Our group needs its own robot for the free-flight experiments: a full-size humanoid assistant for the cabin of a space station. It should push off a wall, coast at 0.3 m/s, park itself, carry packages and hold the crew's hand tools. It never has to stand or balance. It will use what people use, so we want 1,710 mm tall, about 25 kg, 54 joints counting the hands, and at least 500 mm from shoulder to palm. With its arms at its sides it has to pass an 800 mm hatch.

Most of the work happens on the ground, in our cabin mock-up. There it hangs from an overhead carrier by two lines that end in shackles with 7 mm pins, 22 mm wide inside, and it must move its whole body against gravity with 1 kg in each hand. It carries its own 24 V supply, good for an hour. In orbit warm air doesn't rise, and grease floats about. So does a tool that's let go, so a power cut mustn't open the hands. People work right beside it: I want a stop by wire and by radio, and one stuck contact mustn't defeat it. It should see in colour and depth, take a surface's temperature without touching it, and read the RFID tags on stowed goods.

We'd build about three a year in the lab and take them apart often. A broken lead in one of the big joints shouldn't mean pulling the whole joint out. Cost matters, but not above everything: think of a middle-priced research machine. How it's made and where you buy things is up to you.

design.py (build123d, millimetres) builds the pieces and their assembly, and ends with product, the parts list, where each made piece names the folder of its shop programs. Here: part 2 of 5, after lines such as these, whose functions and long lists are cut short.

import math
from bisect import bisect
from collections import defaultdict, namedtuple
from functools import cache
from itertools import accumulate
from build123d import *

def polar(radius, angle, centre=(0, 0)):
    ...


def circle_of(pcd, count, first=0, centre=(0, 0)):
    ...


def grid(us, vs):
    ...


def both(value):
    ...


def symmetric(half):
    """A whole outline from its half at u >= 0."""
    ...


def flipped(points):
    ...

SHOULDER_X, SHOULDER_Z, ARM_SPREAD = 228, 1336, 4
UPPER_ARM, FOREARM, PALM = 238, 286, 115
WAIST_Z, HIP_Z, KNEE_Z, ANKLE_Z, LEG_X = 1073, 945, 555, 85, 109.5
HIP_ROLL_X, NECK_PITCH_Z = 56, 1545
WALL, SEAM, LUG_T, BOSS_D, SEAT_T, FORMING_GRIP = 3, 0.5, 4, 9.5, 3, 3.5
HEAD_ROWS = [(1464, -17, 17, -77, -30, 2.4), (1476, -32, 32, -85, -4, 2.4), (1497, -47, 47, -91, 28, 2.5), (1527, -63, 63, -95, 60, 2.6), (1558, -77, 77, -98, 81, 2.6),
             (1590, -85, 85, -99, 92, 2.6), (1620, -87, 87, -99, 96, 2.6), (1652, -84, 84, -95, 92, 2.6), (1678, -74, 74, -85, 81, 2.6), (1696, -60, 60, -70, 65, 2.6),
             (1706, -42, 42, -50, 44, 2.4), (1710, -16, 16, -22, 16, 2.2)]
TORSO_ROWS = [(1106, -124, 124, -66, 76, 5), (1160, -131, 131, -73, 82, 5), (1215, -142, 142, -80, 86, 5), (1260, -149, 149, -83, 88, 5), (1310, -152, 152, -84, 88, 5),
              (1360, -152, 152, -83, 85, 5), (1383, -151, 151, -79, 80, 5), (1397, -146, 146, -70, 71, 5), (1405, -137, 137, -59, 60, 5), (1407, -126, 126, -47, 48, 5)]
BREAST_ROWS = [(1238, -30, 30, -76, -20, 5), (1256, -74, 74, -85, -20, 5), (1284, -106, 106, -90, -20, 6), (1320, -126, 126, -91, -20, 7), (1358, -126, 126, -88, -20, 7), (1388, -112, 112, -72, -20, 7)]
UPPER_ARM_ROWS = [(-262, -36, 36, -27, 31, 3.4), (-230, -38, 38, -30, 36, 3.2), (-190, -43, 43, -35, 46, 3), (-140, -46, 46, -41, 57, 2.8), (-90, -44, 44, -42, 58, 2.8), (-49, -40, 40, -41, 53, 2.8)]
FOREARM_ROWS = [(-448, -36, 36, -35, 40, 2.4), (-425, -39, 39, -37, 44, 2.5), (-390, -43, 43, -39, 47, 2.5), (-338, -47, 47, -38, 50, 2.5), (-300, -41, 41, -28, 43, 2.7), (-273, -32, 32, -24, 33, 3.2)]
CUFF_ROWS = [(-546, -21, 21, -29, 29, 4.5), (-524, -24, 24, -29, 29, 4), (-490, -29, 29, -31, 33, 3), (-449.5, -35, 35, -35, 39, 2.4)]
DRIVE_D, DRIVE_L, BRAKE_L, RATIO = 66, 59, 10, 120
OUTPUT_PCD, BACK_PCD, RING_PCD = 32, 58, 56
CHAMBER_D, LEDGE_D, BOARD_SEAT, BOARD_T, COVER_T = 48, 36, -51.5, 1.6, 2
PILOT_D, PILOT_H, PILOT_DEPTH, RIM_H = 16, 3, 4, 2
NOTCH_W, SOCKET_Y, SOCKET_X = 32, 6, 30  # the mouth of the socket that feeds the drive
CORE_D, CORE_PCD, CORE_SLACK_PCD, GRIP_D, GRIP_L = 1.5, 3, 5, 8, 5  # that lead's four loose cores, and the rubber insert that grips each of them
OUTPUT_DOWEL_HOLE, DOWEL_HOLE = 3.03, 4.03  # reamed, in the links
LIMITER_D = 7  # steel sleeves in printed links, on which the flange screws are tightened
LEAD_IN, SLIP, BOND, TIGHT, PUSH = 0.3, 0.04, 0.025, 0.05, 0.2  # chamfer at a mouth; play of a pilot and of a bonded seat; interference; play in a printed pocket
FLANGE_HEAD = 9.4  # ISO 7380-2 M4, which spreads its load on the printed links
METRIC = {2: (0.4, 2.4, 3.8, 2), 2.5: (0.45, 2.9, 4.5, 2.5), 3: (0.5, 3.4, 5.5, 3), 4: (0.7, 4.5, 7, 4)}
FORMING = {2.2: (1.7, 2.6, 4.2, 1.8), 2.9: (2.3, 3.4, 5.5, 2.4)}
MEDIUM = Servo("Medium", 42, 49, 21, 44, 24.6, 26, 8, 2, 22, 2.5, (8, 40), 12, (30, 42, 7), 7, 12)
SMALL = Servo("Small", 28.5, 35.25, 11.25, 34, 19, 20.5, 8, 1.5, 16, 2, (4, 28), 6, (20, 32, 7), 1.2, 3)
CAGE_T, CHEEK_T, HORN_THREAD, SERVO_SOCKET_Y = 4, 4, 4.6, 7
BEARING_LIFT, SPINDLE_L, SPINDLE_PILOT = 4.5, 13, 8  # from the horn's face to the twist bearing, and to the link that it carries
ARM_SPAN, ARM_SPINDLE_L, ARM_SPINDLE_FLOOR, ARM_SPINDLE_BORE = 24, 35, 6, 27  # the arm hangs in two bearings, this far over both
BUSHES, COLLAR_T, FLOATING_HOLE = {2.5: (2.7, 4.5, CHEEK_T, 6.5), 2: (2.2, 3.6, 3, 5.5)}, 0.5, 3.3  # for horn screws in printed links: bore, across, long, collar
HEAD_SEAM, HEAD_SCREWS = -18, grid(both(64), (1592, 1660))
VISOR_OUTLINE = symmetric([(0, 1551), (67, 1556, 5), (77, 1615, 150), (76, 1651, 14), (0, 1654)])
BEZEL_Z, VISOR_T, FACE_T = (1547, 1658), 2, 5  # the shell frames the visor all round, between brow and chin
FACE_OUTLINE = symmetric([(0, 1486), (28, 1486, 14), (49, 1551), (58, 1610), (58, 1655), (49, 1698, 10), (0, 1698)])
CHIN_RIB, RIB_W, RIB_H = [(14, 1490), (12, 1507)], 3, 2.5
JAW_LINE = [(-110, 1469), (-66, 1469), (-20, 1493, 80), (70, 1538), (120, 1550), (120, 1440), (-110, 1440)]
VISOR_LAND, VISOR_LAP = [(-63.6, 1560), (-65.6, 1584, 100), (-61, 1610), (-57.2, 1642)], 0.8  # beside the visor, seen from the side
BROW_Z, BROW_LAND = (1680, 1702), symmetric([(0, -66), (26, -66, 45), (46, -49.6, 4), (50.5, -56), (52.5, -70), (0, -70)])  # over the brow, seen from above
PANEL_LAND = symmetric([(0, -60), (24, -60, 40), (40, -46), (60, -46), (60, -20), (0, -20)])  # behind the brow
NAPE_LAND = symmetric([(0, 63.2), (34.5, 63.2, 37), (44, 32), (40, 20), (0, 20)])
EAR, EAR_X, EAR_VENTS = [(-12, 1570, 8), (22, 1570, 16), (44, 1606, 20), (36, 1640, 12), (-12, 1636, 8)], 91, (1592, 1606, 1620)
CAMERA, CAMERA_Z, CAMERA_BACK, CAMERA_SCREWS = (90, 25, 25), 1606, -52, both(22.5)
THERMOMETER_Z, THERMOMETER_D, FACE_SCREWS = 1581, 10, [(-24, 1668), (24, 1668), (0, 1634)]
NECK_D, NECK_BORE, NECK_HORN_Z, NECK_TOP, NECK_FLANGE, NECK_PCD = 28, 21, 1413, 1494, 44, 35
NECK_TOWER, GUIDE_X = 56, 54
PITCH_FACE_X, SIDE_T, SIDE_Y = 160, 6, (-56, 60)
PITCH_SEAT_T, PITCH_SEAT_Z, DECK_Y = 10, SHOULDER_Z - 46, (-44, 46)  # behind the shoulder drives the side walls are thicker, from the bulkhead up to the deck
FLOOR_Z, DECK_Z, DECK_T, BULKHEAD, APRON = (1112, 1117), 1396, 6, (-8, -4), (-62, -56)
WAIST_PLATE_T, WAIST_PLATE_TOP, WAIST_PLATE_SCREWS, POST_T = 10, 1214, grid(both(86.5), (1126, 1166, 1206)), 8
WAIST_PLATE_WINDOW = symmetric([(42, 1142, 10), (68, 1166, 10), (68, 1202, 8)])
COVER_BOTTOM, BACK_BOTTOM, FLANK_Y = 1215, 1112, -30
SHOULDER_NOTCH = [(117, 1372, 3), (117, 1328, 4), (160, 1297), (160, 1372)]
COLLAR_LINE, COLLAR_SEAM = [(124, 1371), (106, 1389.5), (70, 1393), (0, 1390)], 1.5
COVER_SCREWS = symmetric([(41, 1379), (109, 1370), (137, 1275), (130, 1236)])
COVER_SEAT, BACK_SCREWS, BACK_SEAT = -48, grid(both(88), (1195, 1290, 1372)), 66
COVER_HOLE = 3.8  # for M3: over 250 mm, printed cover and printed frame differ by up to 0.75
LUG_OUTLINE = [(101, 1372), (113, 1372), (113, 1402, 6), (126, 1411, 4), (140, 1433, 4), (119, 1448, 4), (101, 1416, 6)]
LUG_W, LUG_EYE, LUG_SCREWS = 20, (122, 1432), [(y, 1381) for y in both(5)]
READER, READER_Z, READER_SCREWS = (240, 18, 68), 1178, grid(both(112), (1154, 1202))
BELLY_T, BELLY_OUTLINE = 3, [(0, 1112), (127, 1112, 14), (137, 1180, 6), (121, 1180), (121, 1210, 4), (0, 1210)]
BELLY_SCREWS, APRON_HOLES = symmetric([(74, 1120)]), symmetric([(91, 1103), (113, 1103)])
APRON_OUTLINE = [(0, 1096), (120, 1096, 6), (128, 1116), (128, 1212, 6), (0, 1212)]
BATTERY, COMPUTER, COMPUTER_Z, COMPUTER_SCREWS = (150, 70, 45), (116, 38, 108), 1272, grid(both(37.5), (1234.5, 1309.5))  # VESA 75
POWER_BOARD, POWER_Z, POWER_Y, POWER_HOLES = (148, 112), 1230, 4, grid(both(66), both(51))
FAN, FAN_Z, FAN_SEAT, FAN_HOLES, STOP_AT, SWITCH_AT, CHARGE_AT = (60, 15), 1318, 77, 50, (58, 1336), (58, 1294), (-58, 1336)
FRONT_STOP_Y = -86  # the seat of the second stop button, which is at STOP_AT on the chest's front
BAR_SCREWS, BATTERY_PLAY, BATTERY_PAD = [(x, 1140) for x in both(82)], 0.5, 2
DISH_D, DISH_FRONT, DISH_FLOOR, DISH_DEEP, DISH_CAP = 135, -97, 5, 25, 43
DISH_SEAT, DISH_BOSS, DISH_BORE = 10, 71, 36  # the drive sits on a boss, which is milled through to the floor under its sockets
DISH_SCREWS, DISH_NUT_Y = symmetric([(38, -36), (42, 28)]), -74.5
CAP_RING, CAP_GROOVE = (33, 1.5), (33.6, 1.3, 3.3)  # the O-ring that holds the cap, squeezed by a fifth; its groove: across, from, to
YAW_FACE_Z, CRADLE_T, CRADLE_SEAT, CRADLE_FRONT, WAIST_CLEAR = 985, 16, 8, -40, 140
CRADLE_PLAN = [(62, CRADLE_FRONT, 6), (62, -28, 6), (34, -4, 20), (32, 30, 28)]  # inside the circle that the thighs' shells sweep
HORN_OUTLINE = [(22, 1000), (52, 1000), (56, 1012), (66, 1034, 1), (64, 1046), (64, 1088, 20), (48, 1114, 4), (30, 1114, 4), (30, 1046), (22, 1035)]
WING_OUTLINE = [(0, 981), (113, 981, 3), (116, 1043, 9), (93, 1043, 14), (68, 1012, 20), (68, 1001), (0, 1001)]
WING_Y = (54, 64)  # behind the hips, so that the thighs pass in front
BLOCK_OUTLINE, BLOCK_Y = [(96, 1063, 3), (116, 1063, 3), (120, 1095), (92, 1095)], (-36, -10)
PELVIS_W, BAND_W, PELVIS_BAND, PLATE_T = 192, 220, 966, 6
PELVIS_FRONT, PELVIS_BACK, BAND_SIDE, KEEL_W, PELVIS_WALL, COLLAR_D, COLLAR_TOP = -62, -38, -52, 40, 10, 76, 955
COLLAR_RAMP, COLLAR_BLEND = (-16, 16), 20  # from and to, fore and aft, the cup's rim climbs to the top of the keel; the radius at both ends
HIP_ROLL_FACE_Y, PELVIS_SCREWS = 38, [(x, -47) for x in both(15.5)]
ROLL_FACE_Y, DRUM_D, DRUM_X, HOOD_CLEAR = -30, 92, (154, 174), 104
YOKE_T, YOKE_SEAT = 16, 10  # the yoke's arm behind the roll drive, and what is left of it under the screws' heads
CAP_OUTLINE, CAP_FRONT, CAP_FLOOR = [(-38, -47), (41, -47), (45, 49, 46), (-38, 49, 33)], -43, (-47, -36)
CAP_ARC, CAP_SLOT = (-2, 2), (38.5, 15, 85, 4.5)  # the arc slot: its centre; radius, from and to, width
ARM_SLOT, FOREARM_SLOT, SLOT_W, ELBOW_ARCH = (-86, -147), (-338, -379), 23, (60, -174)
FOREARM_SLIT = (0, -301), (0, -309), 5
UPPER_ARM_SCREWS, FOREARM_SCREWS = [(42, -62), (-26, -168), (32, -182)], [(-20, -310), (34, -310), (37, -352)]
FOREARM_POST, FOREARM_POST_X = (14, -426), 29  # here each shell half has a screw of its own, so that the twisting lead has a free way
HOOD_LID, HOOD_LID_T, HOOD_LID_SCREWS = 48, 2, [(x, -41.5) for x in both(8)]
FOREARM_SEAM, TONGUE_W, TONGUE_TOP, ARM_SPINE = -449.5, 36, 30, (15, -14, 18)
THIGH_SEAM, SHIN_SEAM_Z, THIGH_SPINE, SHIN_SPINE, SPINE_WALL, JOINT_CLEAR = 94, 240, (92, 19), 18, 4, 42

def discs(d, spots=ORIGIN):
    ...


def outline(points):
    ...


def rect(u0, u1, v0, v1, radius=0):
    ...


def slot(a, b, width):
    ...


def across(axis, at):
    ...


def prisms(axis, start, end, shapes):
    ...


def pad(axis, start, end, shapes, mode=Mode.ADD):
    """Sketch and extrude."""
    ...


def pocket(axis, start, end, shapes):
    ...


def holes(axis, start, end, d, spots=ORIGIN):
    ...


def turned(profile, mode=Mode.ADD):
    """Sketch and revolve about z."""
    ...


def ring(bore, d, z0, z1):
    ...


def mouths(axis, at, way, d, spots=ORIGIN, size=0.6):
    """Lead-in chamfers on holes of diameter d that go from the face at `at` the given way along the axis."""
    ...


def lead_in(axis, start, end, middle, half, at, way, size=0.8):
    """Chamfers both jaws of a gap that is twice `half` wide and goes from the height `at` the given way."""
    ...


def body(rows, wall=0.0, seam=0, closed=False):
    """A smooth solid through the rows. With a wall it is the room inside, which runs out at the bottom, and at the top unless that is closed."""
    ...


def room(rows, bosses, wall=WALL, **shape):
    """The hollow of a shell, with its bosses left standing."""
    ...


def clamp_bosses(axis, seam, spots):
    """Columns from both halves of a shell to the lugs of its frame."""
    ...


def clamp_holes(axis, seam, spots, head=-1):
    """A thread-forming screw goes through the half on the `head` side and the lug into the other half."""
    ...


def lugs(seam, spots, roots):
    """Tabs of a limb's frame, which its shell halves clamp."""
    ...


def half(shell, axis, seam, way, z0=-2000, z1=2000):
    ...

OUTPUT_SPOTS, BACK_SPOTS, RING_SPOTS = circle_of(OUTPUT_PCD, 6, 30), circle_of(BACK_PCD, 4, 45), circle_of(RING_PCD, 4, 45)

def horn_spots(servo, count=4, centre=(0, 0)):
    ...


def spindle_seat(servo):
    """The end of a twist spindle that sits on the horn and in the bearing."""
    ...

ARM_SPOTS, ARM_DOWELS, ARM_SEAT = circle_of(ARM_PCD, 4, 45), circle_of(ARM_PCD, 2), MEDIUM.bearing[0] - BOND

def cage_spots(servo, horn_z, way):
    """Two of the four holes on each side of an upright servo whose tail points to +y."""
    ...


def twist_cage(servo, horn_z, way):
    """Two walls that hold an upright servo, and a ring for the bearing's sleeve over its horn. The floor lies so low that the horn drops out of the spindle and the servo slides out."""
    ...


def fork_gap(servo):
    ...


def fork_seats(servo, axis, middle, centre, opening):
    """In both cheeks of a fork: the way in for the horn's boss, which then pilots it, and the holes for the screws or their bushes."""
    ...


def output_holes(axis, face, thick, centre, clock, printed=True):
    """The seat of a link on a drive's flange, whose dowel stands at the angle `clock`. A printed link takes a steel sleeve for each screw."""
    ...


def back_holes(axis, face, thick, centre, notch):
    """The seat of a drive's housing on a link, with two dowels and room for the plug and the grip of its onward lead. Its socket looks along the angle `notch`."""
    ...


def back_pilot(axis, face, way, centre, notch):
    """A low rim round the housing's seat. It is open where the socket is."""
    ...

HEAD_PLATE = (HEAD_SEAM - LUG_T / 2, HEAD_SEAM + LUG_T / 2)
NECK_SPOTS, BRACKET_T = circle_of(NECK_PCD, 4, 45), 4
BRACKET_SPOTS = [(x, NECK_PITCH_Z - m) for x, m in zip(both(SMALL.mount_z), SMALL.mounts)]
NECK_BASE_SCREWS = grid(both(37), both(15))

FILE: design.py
NECK_PROFILE = [*spindle_seat(SMALL), (SMALL.bearing[0] + 3, SPINDLE_L), (NECK_D, SPINDLE_L, 0.5), (NECK_D, NECK_TOP - NECK_HORN_Z - 6), (NECK_FLANGE, NECK_TOP - NECK_HORN_Z - 6, 0.5),
                (NECK_FLANGE, NECK_TOP - NECK_HORN_Z, 0.5), (NECK_BORE, NECK_TOP - NECK_HORN_Z, 0.5), (NECK_BORE, SPINDLE_L + 3), (0, SPINDLE_L + 3)]


@cache
def head_body(wall=0.0):
    return body(HEAD_ROWS, wall, seam=90, closed=True)


def inset(points, gap):
    return [Face(outline(points)[0].outer_wire().offset_2d(-gap))]


@cache
def head_shell():
    with BuildPart() as part:
        add(head_body())
        for way in (-1, 1):
            pad("x", way * 66, way * EAR_X, outline(EAR))
        chamfer([e for x in both(EAR_X) for e in part.edges().filter_by_position(Axis.X, x - 0.01, x + 0.01)], 1.5)
        add(room(HEAD_ROWS, [*prisms("y", HEAD_PLATE[0], HEAD_PLATE[0] - 14, [f for x, z in HEAD_SCREWS for f in slot((x, z), (1.8 * x, z), BOSS_D)]),
                             *prisms("y", HEAD_PLATE[1], 120, discs(BOSS_D, HEAD_SCREWS))], seam=90, closed=True), mode=Mode.SUBTRACT)
        pocket("x", -100, 100, outline(JAW_LINE))
        for way in (-1, 1):
            pocket("x", way * 70, way * 100, [f for z in EAR_VENTS for f in slot((4, z - 3), (26, z + 3), 5)])
        with BuildSketch(across("y", HEAD_PLATE[0] - 15)):
            add(outline(FACE_OUTLINE))
            add(rect(-100, 100, *BEZEL_Z), mode=Mode.SUBTRACT)
            add(outline(VISOR_OUTLINE))
        extrude(amount=90, mode=Mode.SUBTRACT)
        clamp_holes("y", HEAD_SEAM, HEAD_SCREWS, 1)
    return part.part


def make_head_front():
    (y0, z0), (y1, z1) = VISOR_LAND[0], VISOR_LAND[-1]
    with BuildPart() as part:
        add(half(head_shell(), "y", HEAD_SEAM, -1))
        pocket("x", -100, 100, outline([(y0 - 5, z0 - 3), *VISOR_LAND, (y1 - 7, z1 + 4), (-110, z1 + 4), (-110, z0 - 3)]))
        pocket("z", BROW_Z[0], BROW_Z[1], outline(BROW_LAND))
    return part.part


def make_head_back():
    with BuildPart() as part:
        add(half(head_shell(), "y", HEAD_SEAM, 1))
        pocket("z", JAW_LINE[2][1], JAW_LINE[3][1], outline(NAPE_LAND))
    return part.part


def make_face_panel():
    """Brow and chin, joined behind the visor by a frame with the camera's window."""
    with BuildPart() as bezel:
        pad("y", -120, -30, rect(-100, 100, BEZEL_Z[0] - 0.3, BEZEL_Z[1] + 0.3))
        pocket("y", -120, -30, inset(VISOR_OUTLINE, 0.5))
        add(head_body(WALL + 0.2), mode=Mode.SUBTRACT)
    with BuildPart() as recess:
        pad("y", -120, -30, rect(-100, 100, BEZEL_Z[0], BEZEL_Z[1]))
        add(head_body(VISOR_T + 0.1), mode=Mode.SUBTRACT)
    with BuildPart() as ribs:
        pad("y", -120, -60, slot(*CHIN_RIB, RIB_W) + slot(*flipped(CHIN_RIB), RIB_W))
        add(head_body().translate((0, -RIB_H, 0)), mode=Mode.INTERSECT)
    with BuildPart() as part:
        add([head_body(), ribs.part])
        add(room(HEAD_ROWS, prisms("y", HEAD_PLATE[0], -120, discs(8, FACE_SCREWS)), FACE_T, seam=90, closed=True), mode=Mode.SUBTRACT)
        with BuildSketch(across("y", HEAD_PLATE[0])):
            add(inset(FACE_OUTLINE, 0.3))
        extrude(amount=100, mode=Mode.INTERSECT)
        add(recess.part, mode=Mode.SUBTRACT)
        add(bezel.part, mode=Mode.SUBTRACT)
        pocket("y", -120, -40, rect(*both(CAMERA[0] / 2 + 2), THERMOMETER_Z - 10, CAMERA_Z + 16, 8))
        pocket("z", *BROW_Z, outline(PANEL_LAND))
        holes("y", HEAD_PLATE[0], HEAD_PLATE[0] - 14, FORMING[2.9][0], FACE_SCREWS)
    return part.part


def make_visor():
    """Smoked resin, polished clear for the camera. The thermometer looks through a hole, since resin stops its rays."""
    land = [(y + VISOR_LAP, *rest) for y, *rest in VISOR_LAND]
    with BuildPart() as part:
        add(head_body())
        add(head_body(VISOR_T), mode=Mode.SUBTRACT)
        pad("y", -120, -25, inset(VISOR_OUTLINE, 0.3), Mode.INTERSECT)
        pocket("x", -100, 100, outline([(land[0][0], BEZEL_Z[0]), *land, (land[-1][0], BEZEL_Z[1]), (-25, BEZEL_Z[1]), (-25, BEZEL_Z[0])]))
        holes("y", -120, -25, THERMOMETER_D - 2, [(0, THERMOMETER_Z)])
    return part.part


def make_head_frame():
    """A plate for shells and camera, on a fork over the pitch servo"""
    shelf, outer = NECK_PITCH_Z + 22, SMALL.face + CHEEK_T
    camera_spots = [(x, CAMERA_Z) for x in CAMERA_SCREWS]
    with BuildPart() as part:
        pad("x", -outer, outer, outline([(-13, NECK_PITCH_Z - 13, 12), (13, NECK_PITCH_Z - 13, 12), (16, shelf + 5), (HEAD_PLATE[1], shelf + 50), (HEAD_PLATE[0], shelf + 50), (HEAD_PLATE[0], shelf)]))
        pocket("x", *fork_gap(SMALL), rect(-30, 30, NECK_PITCH_Z - 20, shelf) + rect(HEAD_PLATE[1], 30, shelf + 4, shelf + 60))
        pad("y", *HEAD_PLATE, outline(symmetric([(0, shelf), (40, shelf), (70, 1584, 6), (70, 1667, 6), (30, 1676, 6), (0, 1676)])))
        pad("y", HEAD_PLATE[0], CAMERA_BACK, discs(11, camera_spots) + discs(THERMOMETER_D + 5, [(0, THERMOMETER_Z)]))
        pocket("y", *HEAD_PLATE, rect(30, 48, 1590, 1650, 6) + rect(-48, -30, 1590, 1650, 6) + rect(-20, 20, 1644, 1658, 6))
        holes("y", *HEAD_PLATE, FORMING[2.9][1], HEAD_SCREWS + FACE_SCREWS)
        holes("y", CAMERA_BACK, 20, METRIC[3][1], camera_spots)
        holes("y", CAMERA_BACK + 4, 20, 6.4, camera_spots)
        pocket("y", HEAD_PLATE[1], 20, slot(*camera_spots, 6.4))  # opens both counterbores into the fork's gap
        holes("y", CAMERA_BACK, CAMERA_BACK + 10, THERMOMETER_D + PUSH, [(0, THERMOMETER_Z)])
        holes("y", CAMERA_BACK, HEAD_PLATE[1], 5, [(0, THERMOMETER_Z)])
        fork_seats(SMALL, "x", 0, (0, NECK_PITCH_Z), (0, -1))
    return part.part


def make_camera():
    wide, deep, high = CAMERA
    with BuildPart() as part:
        pad("y", 0, -deep, rect(*both(wide / 2), *both(high / 2), high / 2 - 0.5))
        holes("y", -deep, 1 - deep, 9, [(x, 0) for x in (-33, -16, 16, 33)])
        holes("y", 0, -5, 3, [(x, 0) for x in CAMERA_SCREWS])
        pocket("y", 0, -5, rect(32, 41, -2, 2, 1.5))
    return part.part


def make_thermometer():
    with BuildPart() as part:
        turned([(0, 0), (THERMOMETER_D, 0), (THERMOMETER_D, 28, 0.5), (6, 28), (6, 26), (0, 26)])
    return part.part


def make_neck_post():
    """z = 0 is the face of the yaw servo's horn."""
    with BuildPart() as part:
        turned(NECK_PROFILE)
        holes("z", 0, SPINDLE_L + 3, METRIC[2][1], horn_spots(SMALL))
        holes("z", NECK_TOP - NECK_HORN_Z, NECK_TOP - NECK_HORN_Z - 6, 3, NECK_SPOTS)
    return part.part


def make_neck_bracket():
    inner, outer = (SMALL.wide + PUSH) / 2, SMALL.wide / 2 + CAGE_T
    with BuildPart() as part:
        pad("z", NECK_TOP, NECK_TOP + BRACKET_T, discs(NECK_FLANGE))
        pad("z", NECK_TOP, NECK_TOP - 2, discs(NECK_BORE - 0.2))
        for way in (-1, 1):
            pad("y", way * inner, way * outer, outline([(-9, NECK_TOP + 1), (9, NECK_TOP + 1), (9, NECK_PITCH_Z + 1, 3), (-9, NECK_PITCH_Z + 1, 3)]))
        lead_in("x", *both(9), 0, inner, NECK_PITCH_Z + 1, -1)
        holes("z", NECK_TOP - 2, NECK_TOP + BRACKET_T, 14)
        holes("z", NECK_TOP, NECK_TOP + BRACKET_T, METRIC[3][1], NECK_SPOTS)
        holes("y", -outer, outer, METRIC[2.5][1], BRACKET_SPOTS)
    return part.part


def make_neck_base():
    """Holds the yaw servo and its bearing, and leads the head's cables out of the chest."""
    top = NECK_HORN_Z + BEARING_LIFT + SMALL.bearing[2]
    with BuildPart() as part:
        pad("z", DECK_Z, DECK_Z + FORMING_GRIP, rect(*both(GUIDE_X + 11), -24, 24, 6))
        pad("z", DECK_Z, top, outline(symmetric([(0, -26), (NECK_TOWER / 2, -26, 18), (NECK_TOWER / 2, 39, 8), (0, 39)])))
        pad("y", -11, 11, [f for x in both(GUIDE_X) for f in rect(x - 11, x + 11, DECK_Z, top + 1, 3)])
        chamfer(part.faces().filter_by(Plane.XY).filter_by_position(Axis.Z, top - 0.1, top + 0.1).edges(), 2)
        twist_cage(SMALL, NECK_HORN_Z, 1)
        for way in (-1, 1):
            holes("x", way * (SMALL.wide / 2 + CAGE_T), way * 42, 6.8, cage_spots(SMALL, NECK_HORN_Z, 1))
        holes("z", DECK_Z, top + 1, 11, [(x, 0) for x in both(GUIDE_X)])
        holes("z", DECK_Z, DECK_Z + FORMING_GRIP, FORMING[2.9][1], NECK_BASE_SCREWS)
        pad("y", -26, -SMALL.nose - 2, rect(*both(SMALL.wide / 2), DECK_Z, NECK_HORN_Z + 2))
    return part.part


# ---------------------------------------------------------------- chest
SIDE_X = PITCH_FACE_X - DRIVE_L
ROLL_BACK_Y = DISH_FRONT + DISH_SEAT
WAIST_FACE_Y = ROLL_BACK_Y + DRIVE_L + BRAKE_L
FAN_SPOTS = grid(both(FAN_HOLES / 2), (FAN_Z - FAN_HOLES / 2, FAN_Z + FAN_HOLES / 2))
POWER_SPOTS = [(x, POWER_Z + z) for x, z in POWER_HOLES]
BLOCK_SCREWS = [(y, 1104) for y in (BLOCK_Y[0] + 6, BLOCK_Y[1] - 6)]
BATTERY_BACK, INSERT_L = BULKHEAD[1] + BATTERY[1] + BATTERY_PAD, 6
FLOOR_WAYS = [(x, 36) for x in both(86.5)]


def insert_holes(axis, face, way, d, spots):
    """For heat-set inserts."""
    holes(axis, face, face + way * (INSERT_L + 2), d + 1, spots)


def make_waist_plate():
    """Carries the whole lower body: from the roll drive's flange, at its origin, to both side walls of the chest"""
    side, floor, top = SIDE_X - SIDE_T - PUSH, FLOOR_Z[0] - WAIST_Z, WAIST_PLATE_TOP - WAIST_Z
    with BuildPart() as part:
        pad("z", 0, WAIST_PLATE_T, outline(symmetric([(22, -26, 24), (58, floor, 20), (side, floor, 3), (side, top, 3)])))
        pocket("z", 0, WAIST_PLATE_T, outline([(x, z - WAIST_Z, r) for x, z, r in WAIST_PLATE_WINDOW]))
        output_holes("z", 0, WAIST_PLATE_T, (0, 0), 270, printed=False)
        holes("z", 0, WAIST_PLATE_T, 4, [(x, z - WAIST_Z) for x, z in WAIST_PLATE_SCREWS])
    return part.part


def make_chest_frame():
    """Carries the shoulder drives, the neck, the waist's plate and the electrics"""
    inner, under = SIDE_X - SIDE_T, DECK_Z - DECK_T
    with BuildPart() as part:
        for way in (-1, 1):
            pad("x", way * inner, way * SIDE_X, outline([(SIDE_Y[0], FLOOR_Z[0] - 14), (BLOCK_Y[1], FLOOR_Z[0] - 14), (4, FLOOR_Z[0]), (SIDE_Y[1], FLOOR_Z[0]), (SIDE_Y[1], DECK_Z, 14), (COVER_SEAT, DECK_Z, 4), (COVER_SEAT, 1230), (SIDE_Y[0], 1212)]))
        pad("z", *FLOOR_Z, outline(symmetric([(inner, SIDE_Y[0]), (inner, SIDE_Y[1]), (inner - 10, BATTERY_BACK)])))
        pad("z", under, DECK_Z, rect(-inner, inner, *DECK_Y))
        for way in (-1, 1):
            pad("x", way * (SIDE_X - PITCH_SEAT_T), way * inner, rect(*DECK_Y, PITCH_SEAT_Z, under))
        pad("y", *BULKHEAD, rect(-inner, inner, FLOOR_Z[1], PITCH_SEAT_Z) + rect(-62, 62, FLOOR_Z[1], COMPUTER_Z + 48, 6))
        for way in (-1, 1):  # posts that the waist's plate is screwed to, and the stops that it slides up to
            pad("x", way * (BATTERY[0] / 2 + 3), way * inner, rect(BULKHEAD[0], BULKHEAD[0] + POST_T, FLOOR_Z[1], WAIST_PLATE_TOP + 6))
            pad("x", way * (BATTERY[0] / 2 + 3), way * inner, rect(WAIST_FACE_Y, BULKHEAD[0], WAIST_PLATE_TOP, WAIST_PLATE_TOP + 6))
        pad("y", *APRON, outline(symmetric(APRON_OUTLINE)))
        # tabs and bosses for the covers, the reader, the power board and the battery's bar
        pad("y", COVER_SEAT, COVER_SEAT + 9, [f for x, z in COVER_SCREWS for f in slot((x, z), (x, under - 1) if abs(x) < inner else (math.copysign(SIDE_X - 1, x), z + 3), 10)])
        pad("y", BACK_SEAT - 12, BACK_SEAT, [f for x, z in BACK_SCREWS for f in slot((x, z), (math.copysign(inner, x), z), 11)])
        pad("y", APRON[1], APRON[1] + 4, discs(10, READER_SCREWS + BELLY_SCREWS))
        pad("y", BULKHEAD[1], POWER_Y, discs(7, POWER_SPOTS))
        for way in (-1, 1):
            pad("x", way * (BATTERY[0] / 2 + BATTERY_PLAY), way * (BATTERY[0] / 2 + 3), rect(BULKHEAD[1], BATTERY_BACK, FLOOR_Z[1], FLOOR_Z[1] + BATTERY[2] + 1))
        pad("z", FLOOR_Z[1] + BATTERY[2] + BATTERY_PLAY, FLOOR_Z[1] + BATTERY[2] + 3, rect(*both(BATTERY[0] / 2 + 3), BULKHEAD[1], BULKHEAD[1] + 25))
        pad("y", BATTERY_BACK - 12, BATTERY_BACK, discs(11, BAR_SCREWS))
        # windows
        holes("y", APRON[0], APRON[1] + 4, WAIST_CLEAR, [(0, WAIST_Z)])
        pocket("y", *APRON, rect(-80, 80, 1156, 1198, 8))
        pocket("x", -SIDE_X, SIDE_X, rect(-44, -20, 1130, 1222, 8) + rect(4, 44, 1176, 1280, 10) + rect(-34, -18, 1240, 1286, 6) + rect(38, 54, SHOULDER_Z - 16, SHOULDER_Z + 16, 5))
        pocket("y", *BULKHEAD, [f for x in both(82) for f in rect(x - 9, x + 9, 1226, 1276, 8)] + [f for x in both(30) for f in rect(x - 14, x + 14, 1250, 1294, 8)])
        pocket("z", *FLOOR_Z, rect(-60, 60, 10, 52, 10) + discs(16, FLOOR_WAYS) + rect(-inner, inner, WAIST_FACE_Y - 0.5, BULKHEAD[0]))
        lead_in("x", -inner, inner, (WAIST_FACE_Y - 0.5 + BULKHEAD[0]) / 2, (WAIST_PLATE_T + 0.5) / 2, FLOOR_Z[0], 1)
        pocket("z", under, DECK_Z, rect(*both(SMALL.wide / 2 + CAGE_T + 3), -15, 40, 3) + discs(14, [(x, 0) for x in both(GUIDE_X)]))
        # seats and holes
        for way in (-1, 1):
            back_pilot("x", way * SIDE_X, way, (0, SHOULDER_Z), 0)
            back_holes("x", way * SIDE_X, -way * PITCH_SEAT_T, (0, SHOULDER_Z), 0)
        holes("y", BULKHEAD[0], BULKHEAD[0] + POST_T, LIMITER_D + 0.1, WAIST_PLATE_SCREWS)
        holes("x", -SIDE_X, SIDE_X, METRIC[4][1], LUG_SCREWS)
        holes("x", -SIDE_X, SIDE_X, FORMING[2.9][0], BLOCK_SCREWS)
        holes("z", under, DECK_Z, FORMING[2.9][0], NECK_BASE_SCREWS)
        holes("y", *BULKHEAD, METRIC[4][1], COMPUTER_SCREWS)
        holes("y", BULKHEAD[0], POWER_Y, FORMING[2.9][0], POWER_SPOTS)
        holes("y", APRON[0], APRON[1] + 4, FORMING[2.9][0], BELLY_SCREWS)
        holes("y", *APRON, METRIC[3][1], APRON_HOLES)
        insert_holes("y", COVER_SEAT, 1, 3, COVER_SCREWS)
        insert_holes("y", APRON[0], 1, 3, READER_SCREWS)
        insert_holes("y", BACK_SEAT, -1, 3, BACK_SCREWS)
        insert_holes("y", BATTERY_BACK, -1, 3, BAR_SCREWS)
    return part.part


def torso_openings():
    """For the shoulder drives, the lugs and the neck's base."""
    holes("x", -160, 160, DRIVE_D + 6, [(0, SHOULDER_Z)])
    pocket("z", DECK_Z - 2, 1420, [f for x in both(114) for f in rect(x - 15, x + 15, *both(LUG_W / 2 + 1), 2)]
           + rect(*both(GUIDE_X + 12), -12, 12, 2) + rect(*both(NECK_TOWER / 2 + 1), -27, 40, 6))


def cover_holes(seat, way, spots):
    holes("y", seat, seat + way * 2, COVER_HOLE, spots)
    holes("y", seat + way * 2, way * 120, 6.4, spots)


def make_chest_cover():
    line = symmetric(COLLAR_LINE)
    with BuildPart() as hollow:
        add(body(TORSO_ROWS, WALL, seam=90, closed=True))
        add(body(BREAST_ROWS[1:-1], WALL + 1, seam=0, closed=True))
        pocket("y", COVER_SEAT, -120, discs(BOSS_D, COVER_SCREWS))
        pocket("y", FRONT_STOP_Y + 3, -120, discs(30, [STOP_AT]))
    with BuildPart() as seam:
        pad("y", -120, -50, outline([*line, *((x, z + COLLAR_SEAM) for x, z in reversed(line))]))
        add(body(TORSO_ROWS, seam=90).translate((0, 1, 0)), mode=Mode.SUBTRACT)
    with BuildPart() as part:
        add(body(TORSO_ROWS, seam=90))
        add(seam.part, mode=Mode.SUBTRACT)
        add(body(BREAST_ROWS))
        add(hollow.part, mode=Mode.SUBTRACT)
        pad("y", -SEAM / 2, -120, rect(-200, 200, COVER_BOTTOM, 1420), Mode.INTERSECT)
        pocket("y", 0, -120, outline(SHOULDER_NOTCH) + outline(flipped(SHOULDER_NOTCH)) + outline([(0, 1394), (26, 1410), (-26, 1410)]))
        torso_openings()
        cover_holes(COVER_SEAT, -1, COVER_SCREWS)
        holes("y", FRONT_STOP_Y + 4, -120, 16.2, [STOP_AT])
        holes("y", FRONT_STOP_Y, -120, 26, [STOP_AT])
        holes("y", -120, -20, 9, [(x, 1386) for x in both(138)])
    return part.part


def make_back_cover():
    """With the fan's intake, the stop button, the main switch and the charge socket"""
    with BuildPart() as part:
        add(body(TORSO_ROWS, seam=90))
        add(room(TORSO_ROWS, [*prisms("y", BACK_SEAT, 120, discs(BOSS_D, BACK_SCREWS)), *prisms("y", FAN_SEAT, 120, discs(8, FAN_SPOTS)), *prisms("y", FAN_SEAT + 3, 120, discs(30, [STOP_AT, SWITCH_AT]) + discs(22, [CHARGE_AT]))],
                 seam=90, closed=True), mode=Mode.SUBTRACT)
        pad("x", -200, 200, outline([(FLANK_Y, BACK_BOTTOM), (120, BACK_BOTTOM), (120, 1420), (SEAM / 2, 1420), (SEAM / 2, COVER_BOTTOM - SEAM), (FLANK_Y, COVER_BOTTOM - SEAM)]), Mode.INTERSECT)
        torso_openings()
        cover_holes(BACK_SEAT, 1, BACK_SCREWS)
        pocket("y", 70, 120, [f for k in range(-3, 4) for f in slot((-22 + 2 * abs(k), FAN_Z + 6 * k), (22 - 2 * abs(k), FAN_Z + 6 * k), 3)] + [f for k in range(-6, 7) for f in slot((8 * k, 1172), (8 * k, 1200), 3)])
        holes("y", FAN_SEAT, FAN_SEAT + 8, FORMING[2.9][0], FAN_SPOTS)
        pocket("y", FAN_SEAT, 120, discs(16.2, [STOP_AT, SWITCH_AT]) + discs(12.2, [CHARGE_AT]))
        pocket("y", FAN_SEAT + 6, 120, discs(26, [STOP_AT, SWITCH_AT]) + discs(18, [CHARGE_AT]))
    return part.part


def make_suspension_lug():
    with BuildPart() as part:
        pad("y", *both(LUG_W / 2), outline(LUG_OUTLINE))
        holes("y", *both(LUG_W / 2), 8, [LUG_EYE])
        holes("x", SIDE_X, SIDE_X + 12, 4, LUG_SCREWS)
    return part.part


def make_belly_plate():
    with BuildPart() as part:
        pad("y", APRON[0], APRON[0] - BELLY_T, outline(symmetric(BELLY_OUTLINE)))
        pocket("y", APRON[0], APRON[0] - BELLY_T, discs(WAIST_CLEAR, [(0, WAIST_Z)]) + discs(METRIC[3][1], READER_SCREWS + BELLY_SCREWS) + rect(-30, 30, 1164, 1190, 6)
               + slot((74, 1134), (108, 1134), 7) + slot((-74, 1134), (-108, 1134), 7))
    return part.part

def make_reader():
    wide, deep, high = READER
    spots = [(x, z - READER_Z) for x, z in READER_SCREWS]
    with BuildPart() as part:
        pad("y", 0, -deep, rect(*both(wide / 2), *both(high / 2), 4))
        pocket("y", -deep, 1 - deep, rect(*both(wide / 2 - 14), *both(high / 2 - 6), 2))
        holes("y", 0, -deep, METRIC[3][1], spots)
        holes("y", -3, -deep, 6.4, spots)
        pocket("y", 0, -5, rect(-6, 6, -3, 3, 1))
    return part.part


@cache
def make_left_waist_block():
    """A bumper under the chest's lower corner."""
    with BuildPart() as part:
        pad("y", *BLOCK_Y, outline(BLOCK_OUTLINE))
        pad("x", SIDE_X, SIDE_X + 8, rect(*BLOCK_Y, 1090, FLOOR_Z[0] - 2, 2))
        holes("x", SIDE_X, SIDE_X + 8, FORMING[2.9][1], BLOCK_SCREWS)
        holes("x", SIDE_X + FORMING_GRIP, SIDE_X + 8, FORMING[2.9][2] + 0.9, BLOCK_SCREWS)
    return part.part


def make_battery():
    wide, deep, high = BATTERY
    with BuildPart() as part:
        pad("y", 0, deep, rect(*both(wide / 2), 0, high, 4))
    return part.part


def make_battery_bar():
    with BuildPart() as part:
        pad("z", 0, 2, rect(*both(BAR_SCREWS[1][0] + 7), -10, 10, 4))
        holes("z", 0, 2, METRIC[3][1], [(x, 0) for x, _ in BAR_SCREWS])
    return part.part


def make_battery_pad():
    with BuildPart() as part:
        pad("z", 0, -BATTERY_PAD, rect(*both(BATTERY[0] / 2 - 5), -10, 10))
    return part.part


def make_computer():
    wide, deep, high = COMPUTER
    with BuildPart() as part:
        pad("y", 0, -deep, rect(*both(wide / 2), *both(high / 2), 8))
        pocket("y", -deep, 6 - deep, [f for k in range(-5, 6) for f in rect(8 * k - 2.5, 8 * k + 2.5, *both(high / 2 + 1))])
        holes("y", 0, -8, 4, [(x, z - COMPUTER_Z) for x, z in COMPUTER_SCREWS])
    return part.part


def make_power_board():
    with BuildPart() as part:
        pad("z", 0, BOARD_T, rect(*both(POWER_BOARD[0] / 2), *both(POWER_BOARD[1] / 2), 3))
        holes("z", 0, BOARD_T, 3.2, POWER_HOLES)
    return part.part


def make_fan():
    side, deep = FAN
    with BuildPart() as part:
        pad("z", 0, deep, rect(*both(side / 2), *both(side / 2), 4))
        holes("z", 0, deep, side - 3)
        pad("z", 0, deep - 1, discs(24))
        pad("z", 3, deep - 2, [f for k in range(7) for f in outline([polar(11, 360 * k / 7), polar(27, 360 * k / 7 + 14), polar(27, 360 * k / 7 + 20), polar(11, 360 * k / 7 + 14)])])
        pad("z", 0, 2, rect(*both(side / 2), -1.5, 1.5) + rect(-1.5, 1.5, *both(side / 2)))
        holes("z", 0, deep, 3.4, grid(both(FAN_HOLES / 2), both(FAN_HOLES / 2)))
    return part.part


def make_stop_button():
    """For a 16 mm panel hole; z = 0 is the panel's face."""
    with BuildPart() as part:
        turned([(0, -26), (15, -26), (15, -12), (16, -12), (16, 0), (22, 0), (22, 4), (14, 4), (14, 10), (30, 10, 1), (30, 19, 4), (0, 20)])
    return part.part


def make_main_switch():
    """For a 16 mm panel hole; its button lies below the cover's skin."""
    with BuildPart() as part:
        turned([(0, -26), (15, -26), (15, -12), (16, -12), (16, 0), (18, 0), (18, 2, 0.8), (12, 2), (12, 3, 0.4), (0, 3)])
    return part.part


def make_charge_socket():
    """M12 panel socket."""
    with BuildPart() as part:
        turned([(0, -16), (10, -16), (10, -11), (12, -11), (12, 0), (16, 0), (16, 3, 0.5), (9, 3), (9, -6), (0, -6)])
    return part.part


def make_panel_nut(d):
    with BuildPart() as part:
        pad("z", 0, 3, outline(circle_of(1.4 * d, 6)))
        holes("z", 0, 3, d)
    return part.part


# ---------------------------------------------------------------- waist and pelvis
DISH_INSIDE = DISH_D - 5
DISH_PROFILE = [(DISH_BORE, 0, 0.8), (DISH_D, 0, 1.5), (DISH_D, DISH_DEEP, 0.5), (DISH_INSIDE, DISH_DEEP, 0.5), (DISH_INSIDE, DISH_SEAT + 1), (DRIVE_D + 0.1, DISH_SEAT + 1, LEAD_IN), (DRIVE_D + 0.1, DISH_SEAT), (DISH_BORE, DISH_SEAT)]
CAP_PROFILE = [(0, -2), (DISH_CAP, -2, 1), (DISH_CAP, 0), (DISH_BORE - 0.1, 0), (DISH_BORE - 0.1, DISH_FLOOR - 0.5, LEAD_IN), (0, DISH_FLOOR - 0.5)]
CAP_EYE = (0, 11)
YAW_BACK_Z = YAW_FACE_Z - DRIVE_L - BRAKE_L
HIP_BACK_Y, PELVIS_TOP, PELVIS_SEAT = HIP_ROLL_FACE_Y + DRIVE_L, YAW_FACE_Z - 2, -53


def make_waist_housing():
    """The round housing in front of the roll drive; z = 0 is its face."""
    with BuildPart() as part:
        turned(DISH_PROFILE)
        turned(ring(DISH_BOSS, DISH_INSIDE, DISH_FLOOR, DISH_SEAT + 1), Mode.SUBTRACT)
        pocket("z", DISH_FLOOR, DISH_SEAT + 1, rect(*both(NOTCH_W / 2), -DISH_BOSS / 2 - 1, 0))  # the way of the drive's plug
        holes("z", 0, DISH_SEAT, METRIC[4][1], BACK_SPOTS + DISH_SCREWS)
        mouths("z", 0, 1, METRIC[4][1], BACK_SPOTS + DISH_SCREWS, 2.23)
    return part.part


def make_waist_cap():
    """An O-ring holds it, with some 30 N. Its hole takes a hook, to pull it out."""
    with BuildPart() as part:
        turned(CAP_PROFILE)
        turned(ring(CAP_GROOVE[0], DISH_CAP, *CAP_GROOVE[1:]), Mode.SUBTRACT)
        holes("z", -2, DISH_FLOOR, 9, [CAP_EYE])
    return part.part


def make_cap_ring():
    bore, cord = CAP_RING
    with BuildPart() as part:
        Torus((bore + cord) / 2, cord / 2)
    return part.part


def make_waist_cradle():
    """A ribbed turntable on the yaw drive's flange. Its two horns reach over the raised thighs into the round housing, and are bolted through to its floor."""
    top, rim, seat = YAW_FACE_Z + CRADLE_T, DISH_FRONT + DISH_DEEP + SEAM, DISH_FRONT + DISH_FLOOR
    spots, horns, crown, saddle = [(x, WAIST_Z + z) for x, z in DISH_SCREWS], outline(HORN_OUTLINE) + outline(flipped(HORN_OUTLINE)), WAIST_Z + 42, 1030
    side = [(CRADLE_FRONT, top - 2), (CRADLE_FRONT, 1023, 8), (rim, 1028), (rim, crown), (rim + 12, crown), (rim + 12, WAIST_Z + 12), (-22, saddle + 4), (-22, top - 2)]
    with BuildPart() as tips:
        pad("y", seat, rim + 1, horns)
        pad("y", seat, rim + 1, discs(DISH_INSIDE - 2 * PUSH, [(0, WAIST_Z)]), Mode.INTERSECT)
        pocket("y", seat, rim + 1, rect(*both(DISH_D), top - 2, 1028))
    with BuildPart() as ribs:
        pad("z", top - 1, saddle + 4, outline(symmetric(CRADLE_PLAN)))
        pad("x", *both(DISH_D / 2), outline([(-24, top - 1), (-24, saddle + 4), (-4, saddle - 2, 30), (26, top - 1)]), Mode.INTERSECT)
        pocket("z", top - 1, saddle + 4, rect(*both(HORN_OUTLINE[0][0]), CRADLE_FRONT, 40))
    with BuildPart() as part:
        pad("y", rim, 0, horns)
        pad("x", *both(DISH_D / 2), outline(side), Mode.INTERSECT)
        pad("z", YAW_FACE_Z, top, outline(symmetric(CRADLE_PLAN)))
        add([tips.part, ribs.part])
        holes("y", seat, 0, DRIVE_D + 3, [(0, WAIST_Z)])
        holes("y", seat, ROLL_BACK_Y + 1.5, DISH_BOSS + 1, [(0, WAIST_Z)])
        holes("y", seat, DISH_NUT_Y, 4.1, spots)
        holes("y", DISH_NUT_Y, 0, 11.5, spots)
        holes("y", CRADLE_FRONT, CRADLE_FRONT + 8, 5, [(x, top - 7) for x in both(46)])
        holes("z", YAW_FACE_Z + CRADLE_SEAT, top, FLANGE_HEAD + 0.6, circle_of(OUTPUT_PCD, 6))
        holes("z", YAW_FACE_Z + CRADLE_SEAT, top, PILOT_D + 0.2)
        output_holes("z", YAW_FACE_Z, CRADLE_SEAT, (0, 0), 270)
    return part.part


def make_pelvis():
    """A cup round the yaw drive, a keel to the back wall for both hip roll drives, and a roof over these that carries the wings. The cup meets the keel over its whole height."""
    floor, keel, roof, wall = YAW_BACK_Z - PLATE_T, KEEL_W / 2, WING_OUTLINE[0][1], HIP_BACK_Y + PELVIS_WALL
    with BuildPart() as part:
        pad("z", floor, roof, discs(COLLAR_D))
        pocket("x", *both(COLLAR_D), outline([(-COLLAR_D, COLLAR_TOP), (COLLAR_RAMP[0], COLLAR_TOP, COLLAR_BLEND), (COLLAR_RAMP[1], roof, COLLAR_BLEND), (COLLAR_D, roof), (COLLAR_D, roof + 1), (-COLLAR_D, roof + 1)]))
        pad("z", floor, YAW_BACK_Z, rect(-keel, keel, PELVIS_SEAT, 0))
        pad("z", floor, roof, rect(-keel, keel, DRIVE_D / 3, wall))
        pad("y", HIP_BACK_Y, wall, slot((-HIP_ROLL_X, HIP_Z), (HIP_ROLL_X, HIP_Z), DRIVE_D + 6) + rect(*both(HIP_ROLL_X + 26), HIP_Z, roof))
        pad("z", roof, roof + PLATE_T, outline(symmetric([(HIP_ROLL_X + 46, WING_Y[1] - 1), (HIP_ROLL_X + 26, wall, 6)])))
        pad("y", *WING_Y, outline(symmetric(WING_OUTLINE)))
        holes("z", YAW_BACK_Z, roof, DRIVE_D + 2 * PUSH)
        rim = part.edges().filter_by_position(Axis.Z, COLLAR_TOP - 1, roof + 1)
        chamfer([e for e in rim if abs(math.hypot((e @ 0.5).X, (e @ 0.5).Y) - DRIVE_D / 2 - PUSH) < 0.01], 2 * LEAD_IN)
        pocket("z", YAW_BACK_Z, roof + PLATE_T, rect(SPINE_WALL - keel, keel - SPINE_WALL, WING_Y[1] + 2, HIP_BACK_Y - 2, 4))
        pocket("y", DRIVE_D / 2 + 5, WING_Y[1] + 6, rect(SPINE_WALL - keel, keel - SPINE_WALL, YAW_BACK_Z, roof - SPINE_WALL, 4))
        # ways for the plugs, seats and holes
        pocket("z", YAW_BACK_Z, YAW_BACK_Z + 14, rect(*both(NOTCH_W / 2), -COLLAR_D / 2 - 1, 0))
        pocket("z", floor, YAW_BACK_Z, rect(-10, 10, PELVIS_SEAT + 3, -COLLAR_D / 2, 3))
        back_holes("z", YAW_BACK_Z, -PLATE_T, (0, 0), 270)
        for x in both(HIP_ROLL_X):
            pocket("z", roof, roof + PLATE_T, rect(x - NOTCH_W / 2, x + NOTCH_W / 2, HIP_BACK_Y - 16, HIP_BACK_Y, 2))
            back_pilot("y", HIP_BACK_Y, -1, (x, HIP_Z), 90)
            back_holes("y", HIP_BACK_Y, PELVIS_WALL, (x, HIP_Z), 90)
        holes("z", floor, YAW_BACK_Z, FORMING[2.9][1], PELVIS_SCREWS)
    return part.part


def make_pelvis_cover():
    """Its lower edge is rounded, so that the thighs swing over it."""
    back, bottom, keel = PELVIS_BACK, YAW_BACK_Z - 2, KEEL_W / 2
    with BuildPart() as band:
        pad("z", PELVIS_BAND, PELVIS_TOP, outline(symmetric([(80, PELVIS_FRONT - 3, 40), (BAND_W / 2, BAND_SIDE, 8), (BAND_W / 2, back)])))
        chamfer([e for e in band.edges().group_by(Axis.Z)[0] if e.center().Y < back - 1], 2.5)
    with BuildPart() as part:
        pad("z", bottom, PELVIS_BAND, outline(symmetric([(PELVIS_W / 2, PELVIS_FRONT, 22), (PELVIS_W / 2, back)])))
        fillet([e for e in part.edges().group_by(Axis.Z)[0] if e.center().Y < back - 1], 16)
        add(band.part)
        with BuildPart(mode=Mode.SUBTRACT) as hollow:
            pad("z", bottom + WALL, PELVIS_TOP - WALL, outline(symmetric([(PELVIS_W / 2 - WALL, PELVIS_FRONT + WALL, 22 - WALL), (PELVIS_W / 2 - WALL, back + 1)])))
            fillet([e for e in hollow.edges().group_by(Axis.Z)[0] if e.center().Y < back - 1], 16 - WALL)
        pocket("z", bottom - 1, YAW_BACK_Z + 4, rect(-keel - 0.2, keel + 0.2, PELVIS_SEAT - 0.2, back + 1))
        for way in (-1, 1):
            pad("x", way * (keel - 9), way * (keel + 2), outline([(PELVIS_SEAT - 2, YAW_BACK_Z), (back, YAW_BACK_Z), (back, YAW_BACK_Z + 14), (PELVIS_FRONT + 1, YAW_BACK_Z + 32), (PELVIS_FRONT + 1, YAW_BACK_Z + 13)]))
        holes("z", YAW_BACK_Z, YAW_BACK_Z + 12, FORMING[2.9][0], PELVIS_SCREWS)
    return part.part


# ---------------------------------------------------------------- arm: the left pieces; the right ones are their mirror images
ROLL_BACK = ROLL_FACE_Y + DRIVE_L
ARM_HORN_Z, FOREARM_HORN_Z, WRIST_Z = CAP_FLOOR[0] - ARM_SPINDLE_L, FOREARM_SEAM + SPINDLE_L, -UPPER_ARM - FOREARM
ELBOW_FRONT = [(x, -UPPER_ARM - MEDIUM.mounts[1]) for x in both(MEDIUM.mount_z)]
ELBOW_BACK = [(x, -UPPER_ARM - MEDIUM.mounts[0]) for x in both(MEDIUM.mount_z)]
WRIST_SPOTS = [(y, WRIST_Z + SMALL.mounts[1]) for y in both(SMALL.mount_z)]
CUFF_WAY, HOOD_WAY = (0, -25), (0, -33)


@cache
def make_left_shoulder_yoke():
    """From the pitch drive's flange to the roll drive's back; its origin is the crossing of their axes."""
    face, (start, end) = PITCH_FACE_X - SHOULDER_X, (x - SHOULDER_X for x in DRUM_X)
    with BuildPart() as part:
        pad("x", start, -HOOD_CLEAR / 4, discs(DRUM_D))
        chamfer(part.edges().group_by(Axis.X)[0], 2)
        pocket("y", *both(DRUM_D), discs(HOOD_CLEAR) + rect(-HOOD_CLEAR / 2, 0, -DRUM_D, 0) + rect(-30, 0, 0, DRUM_D))
        pad("y", ROLL_BACK, ROLL_BACK + YOKE_T, outline([(start + 2, -30), (end, -39), (36, -39, 35), (36, 37, 35), (-30, 45), (end, 45), (start + 2, 30)]))
        pad("z", DRUM_D / 2 - 2, DRUM_D / 2 + 6, discs(8, [(start + 6.5, 0)]))
        holes("x", start, face, DRIVE_D + 2)
        holes("x", face + PLATE_T, -HOOD_CLEAR / 2 + 6, OUTPUT_PCD + 10)
        output_holes("x", face, PLATE_T, (0, 0), 0)
        back_pilot("y", ROLL_BACK, -1, (0, 0), 180)
        back_holes("y", ROLL_BACK, YOKE_T, (0, 0), 180)
        holes("y", ROLL_BACK + YOKE_SEAT, ROLL_BACK + YOKE_T, FLANGE_HEAD + 0.6, BACK_SPOTS)
        pocket("y", ROLL_BACK + YOKE_SEAT, ROLL_BACK + YOKE_T, slot(*BACK_SPOTS[1:3], FLANGE_HEAD - 1))  # opens two counterbores into the plug's hole
    return part.part


@cache
def make_left_shoulder_housing():
    """The black hood on the roll drive's flange, which carries the arm."""
    back, wall = ROLL_BACK - 3, ROLL_FACE_Y - PLATE_T
    radius, first, last, wide = CAP_SLOT
    with BuildPart() as part:
        pad("y", CAP_FRONT, back, outline(CAP_OUTLINE))
        fillet([e for e in part.edges().group_by(Axis.Y)[0] if e.center().Z > CAP_FLOOR[0] + 1], 5)
        pocket("y", ROLL_FACE_Y, back, outline([(-50, CAP_FLOOR[1]), (38.5, CAP_FLOOR[1]), (42, 46, 43), (-50, 46)]) + rect(-50, -4, 0, 60))
        pocket("x", -50, 50, outline([(-6, 60), (-6, 32, 8), (back + 1, 14), (back + 1, 60)]))
        with BuildSketch(across("y", ROLL_FACE_Y)):
            SlotArc(Edge.make_three_point_arc(*(polar(radius, a, CAP_ARC) for a in (first, (first + last) / 2, last))), wide)
        extrude(amount=ROLL_FACE_Y - CAP_FRONT, mode=Mode.SUBTRACT)
        output_holes("y", ROLL_FACE_Y, CAP_FRONT - ROLL_FACE_Y, (0, 0), 90)
        holes("y", wall, CAP_FRONT, FLANGE_HEAD + 0.4, circle_of(OUTPUT_PCD, 6))
        pocket("x", *both(CORE_D + 0.7), outline([(CAP_FRONT, 0), (ROLL_FACE_Y - 3, 0), (ROLL_FACE_Y - 3, -26), (HOOD_WAY[1] + 2, CAP_FLOOR[1] - 2), (HOOD_WAY[1] + 2, CAP_FLOOR[0]), (CAP_FRONT, CAP_FLOOR[0])]))  # the lead is laid in from the front
        pocket("y", CAP_FRONT, CAP_FRONT + HOOD_LID_T, hood_lid(PUSH))
        holes("y", CAP_FRONT, ROLL_FACE_Y, FORMING[2.2][0], HOOD_LID_SCREWS)
        holes("z", *CAP_FLOOR, METRIC[4][1], ARM_SPOTS)
        holes("z", *CAP_FLOOR, DOWEL_HOLE, ARM_DOWELS)
        holes("z", 20, 60, 5, ARM_SPOTS)
    return part.part


def hood_lid(play=0):
    return discs(HOOD_LID + 2 * play) + rect(*both(12 + play), CAP_FLOOR[0], 0)


def make_shoulder_lid():
    """Lies flush in the hood's front, over the flange's screws and the lead."""
    with BuildPart() as part:
        pad("y", CAP_FRONT, CAP_FRONT + HOOD_LID_T, hood_lid())
        pad("y", CAP_FRONT + HOOD_LID_T, CAP_FRONT + HOOD_LID_T + 2, discs(PILOT_D))
        holes("y", CAP_FRONT, CAP_FRONT + HOOD_LID_T, FORMING[2.2][1], HOOD_LID_SCREWS)
    return part.part


def spine(z0, z1, x0, x1, y0, y1, windows):
    """A hollow square bar with windows in its sides."""
    pad("z", z0, z1, rect(x0, x1, y0, y1, 4))
    pocket("z", z0 + SPINE_WALL, z1 - SPINE_WALL, rect(x0 + SPINE_WALL, x1 - SPINE_WALL, y0 + SPINE_WALL, y1 - SPINE_WALL, 2))
    pitch, middle, wide = (z1 - z0) / windows, (y0 + y1) / 2, min(y1 - y0 - 18, (z1 - z0) / windows - 18)
    pocket("x", x0, x1, [f for k in range(windows) for f in slot((middle, z0 + pitch * k + 7 + wide / 2), (middle, z0 + pitch * (k + 1) - 7 - wide / 2), wide)])


def make_upper_arm_frame():
    """The cage of the twist servo, a spine, and the elbow's fork"""
    side, front, back = ARM_SPINE
    bridge, outer = -UPPER_ARM + TONGUE_TOP + 14, MEDIUM.face + CHEEK_T
    with BuildPart() as part:
        floor = twist_cage(MEDIUM, ARM_HORN_Z, 1)
        spine(bridge + 8, floor, -side, side, front, back, 1)
        pad("x", -outer, outer, outline([(-16, -UPPER_ARM - 16, 15), (16, -UPPER_ARM - 16, 15), (back, bridge + 9, 3), (front, bridge + 9, 3)]))
        pocket("x", *fork_gap(MEDIUM), rect(-30, 30, -UPPER_ARM - 20, bridge))
        fork_seats(MEDIUM, "x", 0, (0, -UPPER_ARM), (0, -1))
        lead_in("y", -16, 16, 0, fork_gap(MEDIUM)[1], -UPPER_ARM - 16, 1)
        lugs(0, UPPER_ARM_SCREWS[:1], (0, 30))
        lugs(0, UPPER_ARM_SCREWS[1:], (front - 2, back + 2))
    return part.part


@cache
def upper_arm_shell():
    wide, top = ELBOW_ARCH
    with BuildPart() as part:
        add(body(UPPER_ARM_ROWS))
        add(room(UPPER_ARM_ROWS, clamp_bosses("x", 0, UPPER_ARM_SCREWS)), mode=Mode.SUBTRACT)
        pocket("y", -60, -12, slot((0, ARM_SLOT[0]), (0, ARM_SLOT[1]), SLOT_W) + rect(*both(wide / 2), -300, top, 24))
        pocket("y", 12, 60, rect(-24, 24, -300, 38 - UPPER_ARM, 8))  # for the elbow's loop of lead
        pocket("x", -60, 60, outline([(-60, -186), (-23, -193, 5), (-19, -259, 18), (22, -259, 20), (60, -214), (60, -300), (-60, -300)])
               + slot((-14, -112), (16, -136), 15) + slot((-12, -146), (14, -166), 13)
               + outline([(-15, -186, 2), (16, -186, 2), (0, -208, 2)]) + outline([(-16, -199, 2), (-4, -216, 2), (-15, -226, 2)]) + outline([(20, -198, 2), (20, -226, 2), (5, -216, 2)]))
        clamp_holes("x", 0, UPPER_ARM_SCREWS, 1)
    return part.part


@cache
def make_left_upper_arm_outer_shell():
    return half(upper_arm_shell(), "x", 0, 1)


@cache
def make_left_upper_arm_inner_shell():
    return half(upper_arm_shell(), "x", 0, -1)


def make_forearm_frame():
    """The white tongue round the elbow servo, a spine, and the cage of the twist servo."""
    side, front, back = ARM_SPINE
    inner, outer, tail, top = (MEDIUM.wide + PUSH) / 2, MEDIUM.wide / 2 + CAGE_T, -UPPER_ARM - MEDIUM.tail, TONGUE_TOP - UPPER_ARM
    with BuildPart() as part:
        pad("x", *both(TONGUE_W / 2), outline([(-outer, tail, 8), (front - 1, tail - 16, 4), (outer, tail - 16, 4), (outer, top, outer - 1), (-outer, top, outer - 1)]))
        pocket("x", *both(TONGUE_W / 2), outline([(-inner, tail + 1, 4), (front + 2, tail - 12), (inner, tail - 12), (inner, top - CAGE_T, inner - 1), (-inner, top - CAGE_T, inner - 1)]))
        chamfer([e for x in both(TONGUE_W / 2) for e in part.edges().filter_by_position(Axis.X, x - 0.1, x + 0.1)], 0.8)
        floor = twist_cage(SMALL, FOREARM_HORN_Z, -1)
        spine(floor, tail - 15, -side, side, front, back, 2)
        holes("y", -outer, -inner, METRIC[2.5][1], ELBOW_FRONT)
        holes("y", inner, outer, METRIC[2.5][1], ELBOW_BACK)
        lugs(0, FOREARM_SCREWS, (front - 2, back + 2))
        for way in (-1, 1):
            pad("x", way * (SMALL.wide / 2 + 1), way * FOREARM_POST_X, discs(8, [FOREARM_POST]))
            holes("x", way * (SMALL.wide / 2 + CAGE_T), way * FOREARM_POST_X, FORMING[2.9][0], [FOREARM_POST])
    return part.part


@cache
def forearm_shell():
    with BuildPart() as part:
        add(body(FOREARM_ROWS))
        add(room(FOREARM_ROWS, clamp_bosses("x", 0, FOREARM_SCREWS) + [p for x in both(FOREARM_POST_X) for p in prisms("x", x, 2 * x, discs(BOSS_D, [FOREARM_POST]))]), mode=Mode.SUBTRACT)
        pocket("y", -60, -12, slot((0, FOREARM_SLOT[0]), (0, FOREARM_SLOT[1]), SLOT_W + 1) + rect(*both(TONGUE_W / 2 + 1), -UPPER_ARM - 57, -200, 3) + discs(4, [(x, -291) for x in both(23)])
               + slot(*FOREARM_SLIT))
        pocket("x", -60, 60, slot((0, FOREARM_SLOT[0] - 2), (0, FOREARM_SLOT[1] - 4), SLOT_W + 3) + outline([(-9, -288, 2), (22, -288, 2), (6, -314, 2)])
               + outline([(4, -270), (-32, -290), (-32, -270)]))
        pocket("z", -UPPER_ARM, -UPPER_ARM - MEDIUM.tail - SEAM, rect(*both(MEDIUM.deep / 2 + SEAM), *both(MEDIUM.wide / 2 + SEAM), 1))
        clamp_holes("x", 0, FOREARM_SCREWS)
        for way in (-1, 1):
            holes("x", way * FOREARM_POST_X, way * 60, FORMING[2.9][1], [FOREARM_POST])
            holes("x", way * (FOREARM_POST_X + SEAT_T), way * 60, FORMING[2.9][2] + 0.9, [FOREARM_POST])
    return part.part


@cache
def make_left_forearm_outer_shell():
    return half(forearm_shell(), "x", 0, 1)


@cache
def make_left_forearm_inner_shell():
    return half(forearm_shell(), "x", 0, -1)


@cache
def make_left_cuff():
    """The cone that the forearm twists, with the wrist servo in it and an ear over each cheek of the hand's fork."""
    inner, ears, tail = SMALL.wide / 2, SMALL.face + CHEEK_T + 2.6, WRIST_Z + SMALL.tail
    with BuildPart() as part:
        add(body(CUFF_ROWS))
        add(room(CUFF_ROWS, prisms("z", FOREARM_SEAM + 2, FOREARM_SEAM - 4, discs(100)) + prisms("z", tail - 1, -600, discs(100))), mode=Mode.SUBTRACT)
        pocket("z", tail + PUSH, -600, rect(*both(inner + PUSH / 2), *both(SMALL.face + SMALL.boss_h + 1)))
        pocket("y", -ears, ears, outline(symmetric([(0, WRIST_Z + 17), (17, WRIST_Z + 17), (40, WRIST_Z + 20), (40, -600), (0, -600)])))
        pocket("y", -40, 40, outline([(-40, WRIST_Z + 20), (-18, WRIST_Z + 12), (-18, WRIST_Z - 19, 17), (18, WRIST_Z - 19, 17), (18, WRIST_Z + 12), (40, WRIST_Z + 20), (40, -600), (-40, -600)])
               + discs(4.4, horn_spots(SMALL, 4, (0, WRIST_Z))))
        holes("x", -40, 40, METRIC[2.5][1], WRIST_SPOTS)
        for way in (-1, 1):
            holes("x", way * (inner + CAGE_T), way * 40, 5.2, WRIST_SPOTS)
        holes("z", FOREARM_SEAM, FOREARM_SEAM - 2.4, SPINDLE_PILOT + 0.2)
        holes("z", FOREARM_SEAM, FOREARM_SEAM - BUSHES[2][2], BUSHES[2][1] + 0.1, horn_spots(SMALL))
        holes("z", FOREARM_SEAM - BUSHES[2][2], FOREARM_SEAM - 6, BUSHES[2][3] + 0.5, horn_spots(SMALL))
        holes("z", FOREARM_SEAM, FOREARM_SEAM - 4, 10, [CUFF_WAY])
        holes("x", 0, 40, 9, [(SERVO_SOCKET_Y + 6, tail + 10)])
    return part.part
